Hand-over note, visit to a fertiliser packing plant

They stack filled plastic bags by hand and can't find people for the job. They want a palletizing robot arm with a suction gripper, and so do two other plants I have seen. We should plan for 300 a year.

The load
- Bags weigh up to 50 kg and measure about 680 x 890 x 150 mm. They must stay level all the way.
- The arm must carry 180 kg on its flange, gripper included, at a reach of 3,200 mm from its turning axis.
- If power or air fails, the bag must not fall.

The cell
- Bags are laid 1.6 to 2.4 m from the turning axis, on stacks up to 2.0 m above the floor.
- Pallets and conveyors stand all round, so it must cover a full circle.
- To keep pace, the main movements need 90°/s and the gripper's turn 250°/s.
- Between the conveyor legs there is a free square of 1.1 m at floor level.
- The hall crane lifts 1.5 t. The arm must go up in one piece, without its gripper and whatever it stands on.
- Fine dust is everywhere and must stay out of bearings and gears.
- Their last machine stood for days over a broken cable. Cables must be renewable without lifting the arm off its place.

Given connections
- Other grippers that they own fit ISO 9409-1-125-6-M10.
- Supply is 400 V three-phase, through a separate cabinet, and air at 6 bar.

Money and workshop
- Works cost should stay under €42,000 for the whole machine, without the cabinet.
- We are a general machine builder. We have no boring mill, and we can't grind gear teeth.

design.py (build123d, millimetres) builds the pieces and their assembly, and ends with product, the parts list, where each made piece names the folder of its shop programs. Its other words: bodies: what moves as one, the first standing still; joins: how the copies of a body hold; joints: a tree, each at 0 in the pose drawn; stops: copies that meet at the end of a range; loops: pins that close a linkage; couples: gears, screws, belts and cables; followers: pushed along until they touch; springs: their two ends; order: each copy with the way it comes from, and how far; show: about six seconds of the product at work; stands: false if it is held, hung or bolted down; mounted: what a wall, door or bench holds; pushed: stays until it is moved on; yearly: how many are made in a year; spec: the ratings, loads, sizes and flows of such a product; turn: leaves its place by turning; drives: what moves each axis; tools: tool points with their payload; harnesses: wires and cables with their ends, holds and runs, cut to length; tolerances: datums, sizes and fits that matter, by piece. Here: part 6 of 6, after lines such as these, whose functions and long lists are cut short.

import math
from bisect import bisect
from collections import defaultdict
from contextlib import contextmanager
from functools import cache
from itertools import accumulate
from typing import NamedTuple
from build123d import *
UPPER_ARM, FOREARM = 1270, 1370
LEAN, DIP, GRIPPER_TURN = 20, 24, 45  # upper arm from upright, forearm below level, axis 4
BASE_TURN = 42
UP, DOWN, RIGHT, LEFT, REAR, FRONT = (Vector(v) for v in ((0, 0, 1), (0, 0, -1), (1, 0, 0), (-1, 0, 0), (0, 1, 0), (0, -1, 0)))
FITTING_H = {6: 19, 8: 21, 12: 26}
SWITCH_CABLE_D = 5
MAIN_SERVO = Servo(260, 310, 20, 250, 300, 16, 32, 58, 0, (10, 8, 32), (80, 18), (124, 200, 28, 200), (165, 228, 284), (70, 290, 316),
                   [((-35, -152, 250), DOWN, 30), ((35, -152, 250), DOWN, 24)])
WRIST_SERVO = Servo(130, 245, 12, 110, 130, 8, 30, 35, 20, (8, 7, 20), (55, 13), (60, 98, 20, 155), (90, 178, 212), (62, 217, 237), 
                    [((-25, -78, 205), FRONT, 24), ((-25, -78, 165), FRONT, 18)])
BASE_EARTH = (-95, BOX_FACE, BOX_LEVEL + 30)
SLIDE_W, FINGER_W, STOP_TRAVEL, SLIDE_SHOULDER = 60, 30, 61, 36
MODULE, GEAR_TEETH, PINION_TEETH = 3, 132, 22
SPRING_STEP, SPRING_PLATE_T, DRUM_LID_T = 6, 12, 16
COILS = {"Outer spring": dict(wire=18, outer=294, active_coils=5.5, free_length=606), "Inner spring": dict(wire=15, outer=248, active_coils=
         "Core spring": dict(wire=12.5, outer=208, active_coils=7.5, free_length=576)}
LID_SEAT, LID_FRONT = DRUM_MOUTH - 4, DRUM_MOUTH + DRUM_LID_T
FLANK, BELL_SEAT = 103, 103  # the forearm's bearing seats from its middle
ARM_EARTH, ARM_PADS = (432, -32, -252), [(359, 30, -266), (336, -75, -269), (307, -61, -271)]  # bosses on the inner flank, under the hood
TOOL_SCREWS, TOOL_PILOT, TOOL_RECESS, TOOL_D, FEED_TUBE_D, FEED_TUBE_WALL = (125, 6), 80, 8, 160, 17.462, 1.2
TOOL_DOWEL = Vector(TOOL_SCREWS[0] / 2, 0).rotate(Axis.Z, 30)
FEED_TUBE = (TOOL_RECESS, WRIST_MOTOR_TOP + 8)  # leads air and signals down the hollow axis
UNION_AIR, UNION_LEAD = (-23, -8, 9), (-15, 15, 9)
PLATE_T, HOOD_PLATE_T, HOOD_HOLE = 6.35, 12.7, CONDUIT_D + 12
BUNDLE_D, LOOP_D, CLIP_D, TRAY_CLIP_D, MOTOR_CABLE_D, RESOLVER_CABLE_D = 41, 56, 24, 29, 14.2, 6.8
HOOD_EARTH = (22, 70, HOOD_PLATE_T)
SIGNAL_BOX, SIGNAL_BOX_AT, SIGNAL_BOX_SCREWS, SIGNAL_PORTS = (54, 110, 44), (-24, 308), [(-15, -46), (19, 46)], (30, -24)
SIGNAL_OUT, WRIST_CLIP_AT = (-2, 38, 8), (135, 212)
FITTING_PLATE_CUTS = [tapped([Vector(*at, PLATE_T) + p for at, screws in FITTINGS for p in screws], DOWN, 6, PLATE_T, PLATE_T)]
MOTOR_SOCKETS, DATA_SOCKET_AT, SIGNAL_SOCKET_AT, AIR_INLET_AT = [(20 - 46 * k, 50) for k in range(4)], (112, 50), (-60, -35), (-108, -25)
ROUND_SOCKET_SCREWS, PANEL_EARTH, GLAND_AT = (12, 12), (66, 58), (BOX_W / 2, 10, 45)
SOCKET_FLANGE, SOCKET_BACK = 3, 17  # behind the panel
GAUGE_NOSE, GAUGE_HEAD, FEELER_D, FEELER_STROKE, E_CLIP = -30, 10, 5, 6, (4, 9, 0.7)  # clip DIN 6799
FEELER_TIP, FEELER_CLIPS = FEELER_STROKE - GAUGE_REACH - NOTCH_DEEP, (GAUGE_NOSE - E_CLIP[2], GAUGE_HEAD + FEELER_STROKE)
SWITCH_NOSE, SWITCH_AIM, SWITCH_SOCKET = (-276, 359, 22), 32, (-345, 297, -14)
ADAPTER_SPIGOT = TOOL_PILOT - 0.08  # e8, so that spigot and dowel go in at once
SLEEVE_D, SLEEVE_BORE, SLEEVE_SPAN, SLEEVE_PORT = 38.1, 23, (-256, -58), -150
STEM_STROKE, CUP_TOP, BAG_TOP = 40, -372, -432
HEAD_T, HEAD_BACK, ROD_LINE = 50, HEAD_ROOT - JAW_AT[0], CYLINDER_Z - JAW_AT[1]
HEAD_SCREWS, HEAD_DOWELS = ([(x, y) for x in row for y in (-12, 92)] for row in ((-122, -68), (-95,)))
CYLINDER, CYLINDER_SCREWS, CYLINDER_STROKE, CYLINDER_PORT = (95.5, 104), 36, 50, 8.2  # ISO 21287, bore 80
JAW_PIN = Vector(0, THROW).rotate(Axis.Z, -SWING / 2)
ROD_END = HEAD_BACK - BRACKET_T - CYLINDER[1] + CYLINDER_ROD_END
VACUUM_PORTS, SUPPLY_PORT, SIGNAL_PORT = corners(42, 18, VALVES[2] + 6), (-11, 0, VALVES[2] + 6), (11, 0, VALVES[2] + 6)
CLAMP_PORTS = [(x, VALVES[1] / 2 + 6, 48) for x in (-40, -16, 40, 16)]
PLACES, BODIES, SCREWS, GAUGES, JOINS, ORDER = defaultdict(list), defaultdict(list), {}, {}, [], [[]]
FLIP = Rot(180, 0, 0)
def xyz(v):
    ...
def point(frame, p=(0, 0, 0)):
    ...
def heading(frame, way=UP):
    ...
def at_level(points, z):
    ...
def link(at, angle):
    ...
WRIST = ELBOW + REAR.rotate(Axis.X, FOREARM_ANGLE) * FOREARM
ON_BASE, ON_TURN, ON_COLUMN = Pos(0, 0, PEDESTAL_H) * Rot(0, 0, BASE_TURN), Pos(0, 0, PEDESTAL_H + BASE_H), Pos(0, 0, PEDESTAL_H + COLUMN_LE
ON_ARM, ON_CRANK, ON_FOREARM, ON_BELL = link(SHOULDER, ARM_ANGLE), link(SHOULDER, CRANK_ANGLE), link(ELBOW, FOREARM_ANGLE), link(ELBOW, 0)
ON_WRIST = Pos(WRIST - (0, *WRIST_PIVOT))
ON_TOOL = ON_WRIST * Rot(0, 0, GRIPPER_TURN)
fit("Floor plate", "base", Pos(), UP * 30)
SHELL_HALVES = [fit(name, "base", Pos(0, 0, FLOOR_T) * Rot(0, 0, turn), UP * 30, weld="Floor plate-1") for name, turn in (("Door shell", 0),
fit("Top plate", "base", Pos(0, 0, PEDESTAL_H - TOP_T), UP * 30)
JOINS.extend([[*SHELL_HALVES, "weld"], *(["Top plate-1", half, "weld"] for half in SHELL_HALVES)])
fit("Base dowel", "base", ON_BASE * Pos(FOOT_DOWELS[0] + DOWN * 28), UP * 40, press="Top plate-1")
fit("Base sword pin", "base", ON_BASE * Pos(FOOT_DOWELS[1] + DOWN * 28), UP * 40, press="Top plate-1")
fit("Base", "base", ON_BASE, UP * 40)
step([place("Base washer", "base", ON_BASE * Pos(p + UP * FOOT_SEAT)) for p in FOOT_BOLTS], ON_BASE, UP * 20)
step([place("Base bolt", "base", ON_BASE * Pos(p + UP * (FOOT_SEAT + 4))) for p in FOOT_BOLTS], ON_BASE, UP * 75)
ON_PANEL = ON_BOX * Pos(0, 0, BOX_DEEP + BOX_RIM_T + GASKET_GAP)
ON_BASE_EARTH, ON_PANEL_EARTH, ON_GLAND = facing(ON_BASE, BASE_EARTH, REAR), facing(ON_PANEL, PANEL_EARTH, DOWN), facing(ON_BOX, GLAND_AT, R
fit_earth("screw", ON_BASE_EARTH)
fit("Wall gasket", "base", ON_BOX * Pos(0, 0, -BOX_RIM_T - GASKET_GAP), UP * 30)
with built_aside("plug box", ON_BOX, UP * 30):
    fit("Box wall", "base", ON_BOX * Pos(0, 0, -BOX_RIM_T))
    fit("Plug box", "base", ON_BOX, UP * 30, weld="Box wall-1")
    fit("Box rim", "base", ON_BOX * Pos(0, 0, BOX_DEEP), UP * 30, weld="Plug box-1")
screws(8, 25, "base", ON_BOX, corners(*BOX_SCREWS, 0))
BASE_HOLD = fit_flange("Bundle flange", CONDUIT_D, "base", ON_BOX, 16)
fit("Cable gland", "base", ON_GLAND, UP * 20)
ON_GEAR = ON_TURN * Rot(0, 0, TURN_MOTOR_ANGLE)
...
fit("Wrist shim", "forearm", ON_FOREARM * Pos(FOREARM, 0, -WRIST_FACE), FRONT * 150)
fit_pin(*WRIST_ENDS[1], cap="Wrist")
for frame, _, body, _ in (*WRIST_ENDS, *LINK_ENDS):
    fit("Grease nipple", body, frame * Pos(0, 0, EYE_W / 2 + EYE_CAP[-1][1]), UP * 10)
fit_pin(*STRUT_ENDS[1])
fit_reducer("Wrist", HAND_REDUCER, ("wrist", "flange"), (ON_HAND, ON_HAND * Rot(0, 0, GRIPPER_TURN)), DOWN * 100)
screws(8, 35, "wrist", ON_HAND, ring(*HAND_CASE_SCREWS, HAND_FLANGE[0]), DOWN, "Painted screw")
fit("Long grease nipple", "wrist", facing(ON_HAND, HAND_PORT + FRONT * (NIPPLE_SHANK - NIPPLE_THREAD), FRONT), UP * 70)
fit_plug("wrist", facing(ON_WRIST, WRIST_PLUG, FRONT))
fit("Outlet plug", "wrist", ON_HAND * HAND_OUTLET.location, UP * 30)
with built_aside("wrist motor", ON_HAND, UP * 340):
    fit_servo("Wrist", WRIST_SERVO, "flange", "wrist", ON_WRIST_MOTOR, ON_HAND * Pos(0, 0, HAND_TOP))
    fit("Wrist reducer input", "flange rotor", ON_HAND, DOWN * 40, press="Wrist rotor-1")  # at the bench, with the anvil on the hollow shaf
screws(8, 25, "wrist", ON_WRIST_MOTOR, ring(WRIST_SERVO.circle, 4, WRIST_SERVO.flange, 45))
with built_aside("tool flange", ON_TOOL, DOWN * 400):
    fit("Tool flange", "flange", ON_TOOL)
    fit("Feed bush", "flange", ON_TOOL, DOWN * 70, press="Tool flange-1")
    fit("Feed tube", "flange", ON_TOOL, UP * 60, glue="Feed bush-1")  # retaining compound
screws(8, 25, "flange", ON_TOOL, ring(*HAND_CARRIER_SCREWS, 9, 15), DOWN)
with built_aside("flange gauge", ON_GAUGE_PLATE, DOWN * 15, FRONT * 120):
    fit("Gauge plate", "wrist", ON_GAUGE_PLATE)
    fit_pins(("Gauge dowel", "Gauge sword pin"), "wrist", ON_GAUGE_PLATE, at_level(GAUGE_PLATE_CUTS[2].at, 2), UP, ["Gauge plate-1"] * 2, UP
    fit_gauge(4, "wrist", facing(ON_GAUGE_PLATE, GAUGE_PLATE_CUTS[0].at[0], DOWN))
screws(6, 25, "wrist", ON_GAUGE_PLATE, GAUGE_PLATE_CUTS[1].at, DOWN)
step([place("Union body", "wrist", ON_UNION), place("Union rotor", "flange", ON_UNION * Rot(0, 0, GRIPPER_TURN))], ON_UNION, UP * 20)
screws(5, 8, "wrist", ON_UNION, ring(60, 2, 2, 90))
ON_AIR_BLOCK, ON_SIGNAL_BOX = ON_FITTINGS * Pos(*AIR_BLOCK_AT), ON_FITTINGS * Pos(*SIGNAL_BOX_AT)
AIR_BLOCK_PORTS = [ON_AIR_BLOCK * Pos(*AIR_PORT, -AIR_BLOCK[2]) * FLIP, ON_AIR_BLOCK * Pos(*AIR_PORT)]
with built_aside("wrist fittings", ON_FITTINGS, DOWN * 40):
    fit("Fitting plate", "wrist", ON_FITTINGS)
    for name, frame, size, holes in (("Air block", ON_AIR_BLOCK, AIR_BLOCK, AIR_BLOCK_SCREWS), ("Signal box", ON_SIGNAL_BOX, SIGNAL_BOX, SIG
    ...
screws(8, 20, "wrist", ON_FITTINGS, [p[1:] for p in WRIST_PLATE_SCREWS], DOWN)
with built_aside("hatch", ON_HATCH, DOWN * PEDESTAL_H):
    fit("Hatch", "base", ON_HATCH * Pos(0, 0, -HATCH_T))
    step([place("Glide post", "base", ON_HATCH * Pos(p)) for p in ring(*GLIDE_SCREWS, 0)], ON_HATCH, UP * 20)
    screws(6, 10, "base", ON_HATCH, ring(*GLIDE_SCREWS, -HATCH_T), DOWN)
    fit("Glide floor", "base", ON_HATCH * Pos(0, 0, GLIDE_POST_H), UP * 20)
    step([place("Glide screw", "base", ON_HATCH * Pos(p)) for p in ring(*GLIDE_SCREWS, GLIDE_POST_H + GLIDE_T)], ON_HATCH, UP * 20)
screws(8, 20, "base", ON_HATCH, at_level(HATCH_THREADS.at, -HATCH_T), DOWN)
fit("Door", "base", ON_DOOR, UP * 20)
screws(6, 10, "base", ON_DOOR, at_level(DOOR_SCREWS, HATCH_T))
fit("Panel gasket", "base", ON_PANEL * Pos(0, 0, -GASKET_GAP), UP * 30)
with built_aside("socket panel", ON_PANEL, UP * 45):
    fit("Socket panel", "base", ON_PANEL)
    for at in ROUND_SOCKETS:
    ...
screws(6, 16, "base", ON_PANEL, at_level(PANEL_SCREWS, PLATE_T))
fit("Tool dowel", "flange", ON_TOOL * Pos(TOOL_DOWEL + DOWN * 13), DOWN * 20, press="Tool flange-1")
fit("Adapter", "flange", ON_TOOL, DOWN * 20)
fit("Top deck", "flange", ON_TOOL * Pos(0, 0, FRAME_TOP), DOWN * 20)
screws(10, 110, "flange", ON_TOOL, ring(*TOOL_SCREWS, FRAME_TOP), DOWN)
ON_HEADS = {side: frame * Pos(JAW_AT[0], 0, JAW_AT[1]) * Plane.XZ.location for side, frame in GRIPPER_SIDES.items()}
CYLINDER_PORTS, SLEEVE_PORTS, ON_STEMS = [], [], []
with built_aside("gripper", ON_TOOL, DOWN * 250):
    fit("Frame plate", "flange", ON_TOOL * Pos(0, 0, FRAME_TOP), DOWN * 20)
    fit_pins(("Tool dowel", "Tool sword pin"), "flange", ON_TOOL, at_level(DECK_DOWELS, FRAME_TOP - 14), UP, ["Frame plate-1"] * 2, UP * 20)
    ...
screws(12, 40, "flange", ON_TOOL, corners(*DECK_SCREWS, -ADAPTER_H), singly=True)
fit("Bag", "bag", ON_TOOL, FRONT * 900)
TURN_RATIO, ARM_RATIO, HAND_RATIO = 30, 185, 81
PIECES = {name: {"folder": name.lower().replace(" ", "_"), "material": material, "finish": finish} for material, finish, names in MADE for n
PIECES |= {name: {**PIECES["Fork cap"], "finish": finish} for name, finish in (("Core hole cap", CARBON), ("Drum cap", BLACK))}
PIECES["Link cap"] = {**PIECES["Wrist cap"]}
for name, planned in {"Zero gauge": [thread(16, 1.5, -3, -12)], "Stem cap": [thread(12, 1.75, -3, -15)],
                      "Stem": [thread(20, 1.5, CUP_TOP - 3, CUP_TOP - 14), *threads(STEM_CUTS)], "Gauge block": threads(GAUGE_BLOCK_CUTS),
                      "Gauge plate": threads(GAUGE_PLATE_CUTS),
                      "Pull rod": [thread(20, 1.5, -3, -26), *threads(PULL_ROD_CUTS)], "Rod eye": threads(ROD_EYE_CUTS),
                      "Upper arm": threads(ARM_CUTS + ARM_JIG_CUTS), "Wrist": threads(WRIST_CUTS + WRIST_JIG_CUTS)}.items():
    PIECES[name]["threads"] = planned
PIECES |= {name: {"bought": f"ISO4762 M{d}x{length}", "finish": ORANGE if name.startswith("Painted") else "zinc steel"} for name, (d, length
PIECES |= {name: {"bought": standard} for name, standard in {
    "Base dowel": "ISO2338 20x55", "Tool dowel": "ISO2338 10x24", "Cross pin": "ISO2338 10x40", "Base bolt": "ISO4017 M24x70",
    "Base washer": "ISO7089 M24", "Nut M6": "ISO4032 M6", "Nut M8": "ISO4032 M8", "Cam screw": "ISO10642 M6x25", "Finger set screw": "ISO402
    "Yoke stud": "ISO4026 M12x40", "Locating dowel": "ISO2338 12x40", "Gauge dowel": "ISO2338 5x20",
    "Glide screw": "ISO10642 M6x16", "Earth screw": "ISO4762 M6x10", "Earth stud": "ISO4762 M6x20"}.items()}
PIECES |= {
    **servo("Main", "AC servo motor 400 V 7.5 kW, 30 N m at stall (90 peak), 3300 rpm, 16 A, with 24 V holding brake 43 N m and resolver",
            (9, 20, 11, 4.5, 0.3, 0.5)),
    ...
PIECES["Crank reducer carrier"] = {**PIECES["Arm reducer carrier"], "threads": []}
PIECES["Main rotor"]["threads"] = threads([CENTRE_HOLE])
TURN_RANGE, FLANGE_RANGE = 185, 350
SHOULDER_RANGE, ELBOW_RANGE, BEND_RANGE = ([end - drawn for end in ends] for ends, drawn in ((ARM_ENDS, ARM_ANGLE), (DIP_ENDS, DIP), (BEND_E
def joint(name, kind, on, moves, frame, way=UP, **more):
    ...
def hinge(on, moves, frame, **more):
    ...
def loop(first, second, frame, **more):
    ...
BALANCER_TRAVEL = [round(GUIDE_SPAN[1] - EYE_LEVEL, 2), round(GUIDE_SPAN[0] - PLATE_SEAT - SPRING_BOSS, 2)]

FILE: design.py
JOINTS = [
    joint("turn", "hinge", "base", "column", ON_TURN, range=[BASE_TURN - TURN_RANGE, BASE_TURN + TURN_RANGE]),
    joint("shoulder", "hinge", "column", "upper arm", ON_ROOT, DOWN, range=SHOULDER_RANGE),
    joint("elbow", "hinge", "column", "crank", ON_CRANK_HUB, range=ELBOW_RANGE, after={"shoulder": 45 - LEAN}),
    joint("flange", "hinge", "wrist", "flange", ON_HAND, range=[-FLANGE_RANGE - GRIPPER_TURN, FLANGE_RANGE - GRIPPER_TURN]),
    hinge("upper arm", "forearm", ON_ARM_HEAD * FLIP, range=BEND_RANGE),
    hinge("crank", "drive rod", ON_ROD), hinge("forearm", "bell crank", ON_BELL * Pos(0, 0, BELL_SEAT)),
    hinge("column", "levelling link", ON_LINK), hinge("bell crank", "forward rod", ON_STRUT), hinge("forearm", "wrist", link(WRIST, 0)),
    hinge("column", "balancer", ON_BARREL),
    joint("balancer rod", "slide", "balancer", "balancer rod", ON_BARREL, RIGHT, range=BALANCER_TRAVEL),
    hinge("column", "centre gear", ON_GEAR), hinge("column", "turn rotor", ON_TURN_MOTOR), hinge("upper arm", "shoulder rotor", ON_SHOULDER_MOTOR),
    hinge("column", "elbow rotor", ON_ELBOW_MOTOR), hinge("wrist", "flange rotor", ON_WRIST_MOTOR),
    joint("trailing stop", "slide", "base", "trailing stop", ON_STOP, range=[-STOP_TRAVEL, STOP_TRAVEL]),
    *(joint(f"{side} piston", "slide", "flange", f"{side} piston", head * Pos(ROD_END, ROD_LINE), LEFT, range=[0, CYLINDER_STROKE]) for side, head in ON_HEADS.items()),
    *(hinge("flange", f"{side} jaw", head) for side, head in ON_HEADS.items()),
    *(joint(f"stem {k}", "slide", "flange", f"stem {k}", frame, range=[0, STEM_STROKE]) for k, frame in enumerate(ON_STEMS, 1)),
    *(joint(feeler, "slide", body, feeler, frame, DOWN, range=[0, FEELER_STROKE]) for feeler, (body, frame, *_) in GAUGES.items()),
    joint("bag", "slide", "flange", "bag", ON_TOOL, FRONT, range=[0, 900], loose=True)]
END_STOPS = [("shoulder", SHOULDER_RANGE, ("Arm buffer-1", "Shoulder buffer-1"), "Column-1"), ("forearm", BEND_RANGE, ("Arm buffer-3", "Arm buffer-2"), "Forearm-1"),
             ("elbow", ELBOW_RANGE, ("Arm buffer-4", "Arm buffer-5"), "Column-1")]
LOOPS = [loop("drive rod", "forearm", ON_ROD * Pos(UPPER_ARM, 0)), loop("levelling link", "bell crank", LINK_ENDS[1][0]), loop("forward rod", "wrist", STRUT_ENDS[1][0]),
         loop("balancer rod", "upper arm", ON_PISTON),
         *(loop(f"{side} piston", f"{side} jaw", head * Pos(JAW_PIN), type="slot", along=heading(head, REAR)) for side, head in ON_HEADS.items())]
COUPLES = [
    {"follows": "centre gear", "drive": "turn", "ratio": TURN_RATIO, "between": ["Turn reducer input-1", "Turn reducer carrier-1"], "unit": True},
    {"follows": "turn rotor", "drive": "centre gear", "ratio": -GEAR_TEETH / PINION_TEETH, "between": ["Pinion-1", "Centre gear-1"]},
    {"follows": "shoulder rotor", "drive": "shoulder", "ratio": ARM_RATIO, "between": ["Arm reducer input-1", "Arm reducer carrier-1"], "unit": True},
    {"follows": "elbow rotor", "drive": "elbow", "ratio": ARM_RATIO, "between": ["Arm reducer input-2", "Crank reducer carrier-1"], "unit": True},
    {"follows": "flange rotor", "drive": "flange", "ratio": HAND_RATIO, "between": ["Wrist reducer input-1", "Wrist reducer carrier-1"], "unit": True}]
# Motor torque x ratio x 0.8, up to 2.5 times the reducer's rating; the cylinders at 6 bar.
# With the arms level and 180 kg on the flange, axis 2 bears 5.1 kN m, of which the balancer takes 2; the forearm's 3.3 kN m go through the drive rod to axis 3.
DRIVES = [
    {"joint": "turn", "by": ["Main stator-1", "Main rotor-1"], "rated": 4300, "peak": 12250, "speed": 95, "brake": True},  # limited in its drive, to spare the trailing stop
    {"joint": "shoulder", "by": ["Main stator-2", "Main rotor-2"], "rated": 4400, "peak": 12250, "speed": 105, "brake": True},
    {"joint": "elbow", "by": ["Main stator-3", "Main rotor-3"], "rated": 4400, "peak": 12250, "speed": 105, "brake": True},
    {"joint": "flange", "by": ["Wrist stator-1", "Wrist rotor-1"], "rated": 480, "peak": 1400, "speed": 300, "brake": True},
    *({"joint": f"{side} piston", "by": [f"Cylinder body-{k}", f"Cylinder rod-{k}"], "rated": 2800, "peak": 3000, "speed": 200} for k, side in enumerate(ON_HEADS, 1))]

# ---------------------------------------------------------------- wiring
# The control cabinet is left out: its drives, contactors and stop button feed the sockets of the plug box.
# Motor sockets, one for each axis: 3 x 400 V from its servo drive, 16 A to axes 1 to 3 and 5 A to axis 4; in the same cable 24 V, 1.2 A (0.5 A) to the brake.
# Data socket: 24 V, 0.3 A and RS-485 to the resolver board, which has an exciter (6 V, 8 kHz, 45 mA) and a cable for each motor's resolver and winding sensor.
# Signal socket: 24 V, 1 A and the field bus to the I/O module on the wrist, and from there through the slip ring to the valves and the vacuum switch.
# Air inlet: 6 bar through the rotary union to the valve terminal, which feeds both cylinders and draws the cups' vacuum.
# The ejector's non-return valve keeps the bag on when air or power fails. To let it go, BLOW feeds throttled air to the cups, 100 l/min into 0.8 l, until HELD drops.
# The signal socket also takes both channels of the range switch of axis 1, 24 V, 0.1 A, to the cabinet's safety inputs.
# Earth: a core from each motor socket to its motor, whose bare flange earths the link that it stands on; and wires from the stud in the panel to the base,
# and from the painted hood plate, where the motor cables enter, to the upper arm.
# The cable set is made and tested with its plugs on, and is drawn in plug by plug; the split flanges and the clips are closed round it.
# Axis 1: in a wear braid it lies on the glide floor as a spiral, laid from below and untwisted at mid-range, which winds and unwinds; the cables slide in the braid.
DATA_NETS, VALVE_NETS = ["+24V", "A", "GND", "B"], ["I/O 24V", "CLOSE", "I/O 0V", "OPEN", "SUCK", "BLOW", "HELD"]
COLOURS = ["brown", "white", "blue", "black", "grey", "pink", "violet", "orange"]  # by pin, IEC 60947-5-2


def resolver_nets(axis):
    """Four twisted pairs."""
    return [f"EXC{axis}", "GND", f"SIN{axis}P", f"SIN{axis}N", f"COS{axis}P", f"COS{axis}N", f"TEMP{axis}", "GND"]


def end(on, by, frame, at, out, **more):
    return {"on": on, "by": by, "at": point(frame, at), "out": heading(frame, out), **more}


def hold(by, frame, z):
    return {"by": by, "at": point(frame, (0, 0, z)), "along": heading(frame)}


def via(frame, *points):
    return [point(frame, p) for p in points]


def covered(cover, *run):
    return {"via": list(run), "cover": cover}


def cable(kind, d, a, b, nets, amps=0.1, first=0, pins=range(1, 9)):
    """Its cores lie side by side at the first end, and on the given pins at the second."""
    cores = [[net, str(first + k), str(pin), COLOURS[pin - 1], amps] for k, (net, pin) in enumerate(zip(nets, pins), 1)]
    return {"kind": kind, "d": d, "from": a, "to": b, "cores": cores}


def motor_cable(axis, size, d, amps, brake):
    cores = zip(("U", "V", "PE", "BRAKE+", "BRAKE-", "W"), ("brown", "black", "green-yellow", "red", "blue", "grey"), (amps, amps, 0, brake, brake, amps))
    return {"kind": f"6x{size} screened torsion robot cable", "d": d, "from": f"drive {axis}", "to": f"motor {axis}",
            "cores": [[f"{net}{axis}", str(k), str(k), colour, load] for k, (net, colour, load) in enumerate(cores, 1)]}


def hose(d, a="a", b="b"):
    return {"kind": f"blue PU hose {d}x{d - 2 - 2 * (d > 10)}", "d": d, "from": a, "to": b}


def lead(name, line, a, b, *run):
    """A harness of one cable or hose."""
    return {"name": name, "ends": {"a": a, "b": b}, "runs": [["a", *run, "b"]], "cables": [line]}


MOTORS = [("Main motor-1", MAIN_SERVO, ON_TURN_MOTOR), ("Main motor-2", MAIN_SERVO, ON_SHOULDER_MOTOR), ("Main motor-3", MAIN_SERVO, ON_ELBOW_MOTOR),
          ("Wrist motor-1", WRIST_SERVO, ON_WRIST_MOTOR)]
CABLE_SET = {
    "name": "Cable set",
    "after": "@wrist fittings",
    "ends": {
        **{f"drive {axis}": end("Socket panel-1", "M23 6", ON_PANEL, (*at, -SOCKET_BACK), DOWN, drawn=f"Motor socket-{axis}", keyed="coded inserts")
           for axis, at in enumerate(MOTOR_SOCKETS, 1)},
        "signals": end("Socket panel-1", "M23 17", ON_PANEL, (*SIGNAL_SOCKET_AT, -SOCKET_BACK), DOWN, drawn="Round socket-2"),
        "switch": end("Range switch-1", "M12 4", ON_SWITCH_PLATE * Pos(0, 0, PLATE_T), SWITCH_SOCKET, DOWN, fitted_in_place=True),
        "air": end("Air inlet-1", "fitting", ON_PANEL, (*AIR_INLET_AT, PLATE_T - 18), DOWN),
        **{f"board {axis}": {"board": "Resolver board-1", "ref": f"J{axis + 1}", "keyed": "numbered sleeves"} for axis in range(1, 5)},
        **{f"{name} {axis}": end(motor, plug, frame, mouth, out, keyed="numbered sleeves") for axis, (motor, m, frame) in enumerate(MOTORS, 1)
           for name, plug, (mouth, out, _) in zip(("motor", "resolver"), ("M17 6", "M12 8") if m.hollow else ("M23 6", "M17 8"), m.sockets)},
        "wrist air": end("Large push-in-1", "fitting", AIR_BLOCK_PORTS[0], (0, 0, FITTING_H[12]), UP),
        **{name: end("Signal box-1", plug, ON_SIGNAL_BOX, (0, y, -SIGNAL_BOX[2] - 8), DOWN)
           for name, plug, y in zip(("wrist supply", "wrist bus"), ("M12 4", "M12 5"), SIGNAL_PORTS)}},
    "holds": {"base": BASE_HOLD, "tube": TUBE_HOLD, "tray": TRAY_HOLD, "guard": GUARD_HOLD, "cheek": CONDUIT_HOLD, "gland": hold("Cable gland-1", ON_GLAND, 7),
              "hood": HOOD_HOLD, "elbow": ELBOW_HOLD, "loop arm": LOOP_ARM_HOLD, "loop": LOOP_HOLD,
              "forearm 1": FOREARM_HOLDS[0], "forearm 2": FOREARM_HOLDS[1], "wrist": WRIST_HOLD},
    "runs": [
        *([f"drive {axis}", length, "base"] for axis, length in enumerate((255, 255, 270, 290), 1)), ["signals", 260, "base"], ["air", 279, "base"],
        *([f"board {axis}", 244, "base"] for axis in range(1, 5)), ["signals", 330, "gland"], ["gland", 340, "switch"],
        covered("braid", "base", 1750, *via(ON_BASE, (45, 185, 125), (170, 50, 85), (125, -135, 45), (-60, -175, 30), (-165, -60, 30), (-75, 10, 55), (0, 0, 170)), "tube"),
        covered("ties", "tube", 500, *via(ON_COLUMN, (25, -28, 175), (110, -43, 185), (280, -43, 120)), "tray"),
        ["tray", 480, *via(ON_COLUMN, (490, 15, 118), (440, 80, 135), (365, 72, 210)), "motor 1"],
        ["tray", 250, *via(ON_COLUMN, (505, 30, 115)), "guard"], ["guard", 305, *via(ON_COLUMN, (480, 195, 160), (385, 165, 215)), "resolver 1"],
        ["tray", 605, *via(ON_COLUMN, (485, -60, 180), (455, -140, 270), (400, -260, 290), (430, -370, 300)), "motor 3"],
        ["tray", 520, *via(ON_COLUMN, (500, -65, 180), (485, -140, 272), (440, -230, 295), (460, -305, 303)), "resolver 3"],
        covered("ties", "tube", 435, *via(ON_COLUMN, (-15, -40, 170), (-45, -150, 150), (-58, -255, 160)), "cheek"),
        covered("conduit 53", "cheek", 940, *via(ON_ARM, (0, 0, -50), (300, 0, -52), (440, 0, -100)), "hood"),
        ["hood", 705, *via(ON_ARM, (590, 20, -320), (500, 35, -400), (230, 35, -400), (160, 35, -465)), "motor 2"],
        ["hood", 705, *via(ON_ARM, (590, -20, -320), (500, -35, -400), (230, -35, -410), (160, -35, -475)), "resolver 2"],
        covered("ties", "hood", 870, *via(ON_ARM, (650, 0, -305), (900, 0, -280), (1130, 0, -232), (1225, 0, -245)), "elbow"),
        covered("conduit 42", "elbow", 540, *via(ON_FOREARM, (40, -40, -460), (140, -190, -470)), "loop arm"),
        covered("conduit 42", "loop arm", 523, *via(ON_FOREARM, (330, -10, -300), (470, -130, -170)), "loop"),
        covered("braid", "loop", 388, "forearm 1"), covered("braid", "forearm 1", 226, "forearm 2"),
        covered("braid", "forearm 2", 560, *via(ON_WRIST, (-190, 410, 235), (-290, 320, 235), (-235, 215, 225)), "wrist"),
        ["wrist", 420, *via(ON_WRIST, (-200, 45, 215), (-285, -5, 265), (-290, -18, 360)), "wrist air"],
        ["wrist", 340, *via(ON_WRIST, (-185, 45, 200), (-255, -20, 235), (-275, -28, 305)), "wrist supply"],
        ["wrist", 370, *via(ON_WRIST, (-200, 50, 185), (-290, 5, 190), (-310, -22, 250)), "wrist bus"],
        ["wrist", 360, *via(ON_WRIST, (-195, 70, 235), (-260, 50, 275), (-225, 30, 335)), "motor 4"],
        ["wrist", 300, *via(ON_WRIST, (-180, 70, 215), (-228, 35, 240), (-195, 25, 295)), "resolver 4"]],
    "cables": [*(motor_cable(axis, 4, MOTOR_CABLE_D, 16, 1.2) for axis in (1, 2, 3)), motor_cable(4, 0.75, 8.1, 5, 0.5),
               *(cable("8x0.25 screened twisted-pair robot cable", RESOLVER_CABLE_D, f"board {axis}", f"resolver {axis}", resolver_nets(axis)) for axis in range(1, 5)),
               cable("grey 2x0.75 robot cable", 7, "signals", "wrist supply", VALVE_NETS[:3:2], 1, pins=(1, 3)),
               cable("4x0.34 cable", SWITCH_CABLE_D, "signals", "switch", ["SWITCH 24V", "RANGE 2", "SWITCH 0V", "RANGE 1"], first=4),
               cable("violet 2x0.34 screened robot cable", 8, "signals", "wrist bus", ["BUS A", "BUS B"], first=2, pins=(2, 4)), hose(12, "air", "wrist air")]}
HARNESSES = [
    CABLE_SET,
    {"name": "Earth lead", "after": "@wrist fittings", "runs": [["panel", 328, "base"]], "wires": [["PE", "panel.1", "base.1", "6 mm2 green-yellow"]],
     "ends": {"base": end("Earth screw-1", "ring M6", ON_BASE, BASE_EARTH, DOWN, row=heading(ON_BASE_EARTH)),
              "panel": end("Earth stud-1", "ring M6", ON_PANEL, PANEL_EARTH, FRONT, row=heading(ON_PANEL_EARTH))}},
    {"name": "Hood earth lead", "after": "@wrist fittings", "runs": [["hood", 215, *via(ON_HOOD, (-70, 45, 36)), "arm"]],
     "wires": [["HOOD PE", "hood.1", "arm.1", "6 mm2 green-yellow"]],
     "ends": {"arm": end("Earth screw-2", "ring M6", ON_ARM, ARM_EARTH, REAR, row=heading(ON_ARM)),
              "hood": end("Earth screw-3", "ring M6", ON_HOOD, HOOD_EARTH, LEFT, row=heading(ON_HOOD))}},
    lead("Data lead", cable("4x0.25 screened cable", 5.2, "a", "b", DATA_NETS, 0.3), {"board": "Resolver board-1", "ref": "J1"},
         end("Socket panel-1", "M23 17", ON_PANEL, (*DATA_SOCKET_AT, -SOCKET_BACK), DOWN, drawn="Round socket-1"), 155) | {"after": "Resolver board-1"},
    lead("Slip ring lead", cable("7x0.14 robot cable", 4.7, "a", "b", VALVE_NETS, 0.3), end("Signal box-1", "M8 8", ON_SIGNAL_BOX, SIGNAL_OUT, UP),
         end("Union body-1", "mould", ON_UNION, UNION_LEAD, LEFT), 130),
    lead("Union hose", hose(12), end("Large push-in-2", "fitting", AIR_BLOCK_PORTS[1], (0, 0, FITTING_H[12]), UP),
         end("Union body-1", "fitting", ON_UNION, UNION_AIR, LEFT), 102),
    # the union comes with these two tails, which are fed down the tube as it is set on
    lead("Valve lead", cable("7x0.14 robot cable", 4.7, "a", "b", VALVE_NETS, 0.3), end("Union rotor-1", "mould", ON_TOOL, (4.4, 0, FEED_TUBE[1]), DOWN),
         end("Valve terminal-1", "M8 8", ON_VALVES, SIGNAL_PORT, UP, fitted_in_place=True, after="@gripper"), 625, *via(ON_TOOL, (4.4, 0, 0))) | {"after": "Union rotor-1"},
    lead("Supply hose", hose(8), end("Union rotor-1", "fitting", ON_TOOL, (-2.6, 0, FEED_TUBE[1]), DOWN),
         end("Valve terminal-1", "fitting", ON_VALVES, SUPPLY_PORT, UP, after="@gripper"), 625, *via(ON_TOOL, (-2.6, 0, 0))) | {"after": "Union rotor-1"},
    *(lead(f"Vacuum hose {k + 1}", hose(8), end("Valve terminal-1", "fitting", ON_VALVES, VACUUM_PORTS[k], UP), end(fitting, "fitting", frame, (0, 0, FITTING_H[8]), UP), 295)
      for k, (fitting, frame) in zip((3, 1, 0, 2), SLEEVE_PORTS)),
    *(lead(f"Cylinder hose {k + 1}", hose(6), end("Valve terminal-1", "fitting", ON_VALVES, CLAMP_PORTS[k], REAR), end(fitting, "fitting", frame, (0, 0, FITTING_H[6]), UP),
           (170, 295)[k % 2]) for k, (fitting, frame) in zip((2, 3, 0, 1), CYLINDER_PORTS))]


def dowel_holes(datums, holes):
    """Holes for round dowels of 10 that must go in beside a second close fit."""
    return {"datums": [xyz(p) for p in datums], "features": [{"at": xyz(p), "d": 10, "size": "H7", "position": 0.025} for p in holes]}


# The tool's face has the round dowel of ISO 9409-1; the halves of a head carry one shaft, and are pinned both ways
TOLERANCES = {
    "Tool flange": dowel_holes([(0, TOOL_D / 2 - 5, 0), (TOOL_PILOT / 2, 0, TOOL_RECESS / 2)], [TOOL_DOWEL + UP * 6]),
    "Adapter": dowel_holes([(0, TOOL_D / 2 - 5, 0), (ADAPTER_SPIGOT / 2, 0, 2)], [TOOL_DOWEL + DOWN * 6]),
    **{name: dowel_holes([Vector(HEAD_DOWELS[0]) + LEFT * 12, (0, 0, side * (HEAD_T - 5))], at_level(HEAD_DOWELS, side * 6))
       for name, side in (("Front head half", 1), ("Rear head half", -1))}}

product = {
    "name": "Four-axis palletizing robot with bag gripper",
    "yearly": 300,
    "pieces": PIECES,
    "bodies": dict(BODIES),
    "joins": JOINS,
    "joints": JOINTS,
    "loops": LOOPS,
    "couples": COUPLES,
    "followers": [{"joint": "trailing stop", "between": ["Stop slide-1", "Stop cam-1"], "pushed": True}],
    "stops": [{"joint": "trailing stop", "at": way * STOP_TRAVEL, "between": ["Stop slide-1", f"Stop buffer-{k}"]} for k, way in ((1, 1), (3, -1))]
             + [{"joint": f"stem {k}", "at": at, "between": [f"{name}-{k}", other]} for k in range(1, 5)
                for at, name, other in ((0, "Stem washer", f"Stem sleeve-{k}"), (STEM_STROKE, "Stem", f"Stem bush-{2 * k - 1}"))]
             + [{"joint": feeler, "at": at, "between": [clip, bush]} for feeler, (*_, bush, clips) in GAUGES.items() for at, clip in zip((0, FEELER_STROKE), clips)]
             + [{"joint": name, "at": at, "between": [buffer, anvil]} for name, ends, buffers, anvil in END_STOPS for at, buffer in zip(ends, buffers)],
    "springs": [{"copy": f"Stem spring-{k}", "from": ["flange", point(frame, (0, 0, SLEEVE_SPAN[0]))], "to": [f"stem {k}", point(frame, (0, 0, CUP_TOP))]}
                for k, frame in enumerate(ON_STEMS, 1)]
               + [{"copy": f"{name}-1", "from": ["balancer rod", point(ON_DRUM, (0, 0, PLATE_SEAT + k * SPRING_STEP))],
                   "to": ["balancer", point(ON_DRUM, (0, 0, LID_SEAT - k * SPRING_STEP))]} for k, name in enumerate(COILS)]
               + [{"copy": f"Feeler spring-{k}", "from": [body, point(frame)], "to": [feeler, point(frame, (0, 0, FEELER_CLIPS[1]))]}
                  for k, (feeler, (body, frame, *_)) in enumerate(GAUGES.items(), 1)],
    "drives": DRIVES,
    "tools": [{"on": "Tool flange-1", "at": point(ON_TOOL), "payload_kg": 180}],
    "tolerances": TOLERANCES,
    "harnesses": HARNESSES,
    "order": ORDER[0],
    "show": [{"move": {"shoulder": -12, "elbow": -18}, "seconds": 1},
             {"move": {"turn": 100, "flange": -135}, "seconds": 1.7},
             {"move": {"shoulder": 22, "elbow": 12}, "seconds": 1},
             {"move": {"right piston": CYLINDER_STROKE, "left piston": CYLINDER_STROKE}, "seconds": 0.5},
             {"move": {"right piston": 0, "left piston": 0}, "seconds": 0.5},
             {"move": {"turn": 0, "shoulder": 0, "elbow": 0, "flange": 0}, "seconds": 1.7}],
    "spec": {"grams": (1200 + 330 + 70 + 50) * 1000,  # the robot; pedestal, gripper and bag are estimates
             "mates": [["Tool flange-1", f"PCD {TOOL_SCREWS[0]}"]],
             "loads": [{"on": "Tool flange-1", "newtons": 1770, "way": xyz(DOWN), "at": point(ON_TOOL)}],
             "flows": [{"of": "air", "bar": 6, "in": point(AIR_BLOCK_PORTS[0]), "out": point(AIR_BLOCK_PORTS[1])},
                       {"of": "air", "bar": 0.8, "in": point(ON_STEMS[0], (0, 0, CUP_TOP - 10)), "out": point(SLEEVE_PORTS[0][1])}]},
    "stands": False,
    "mounted": ["Floor plate-1"]}
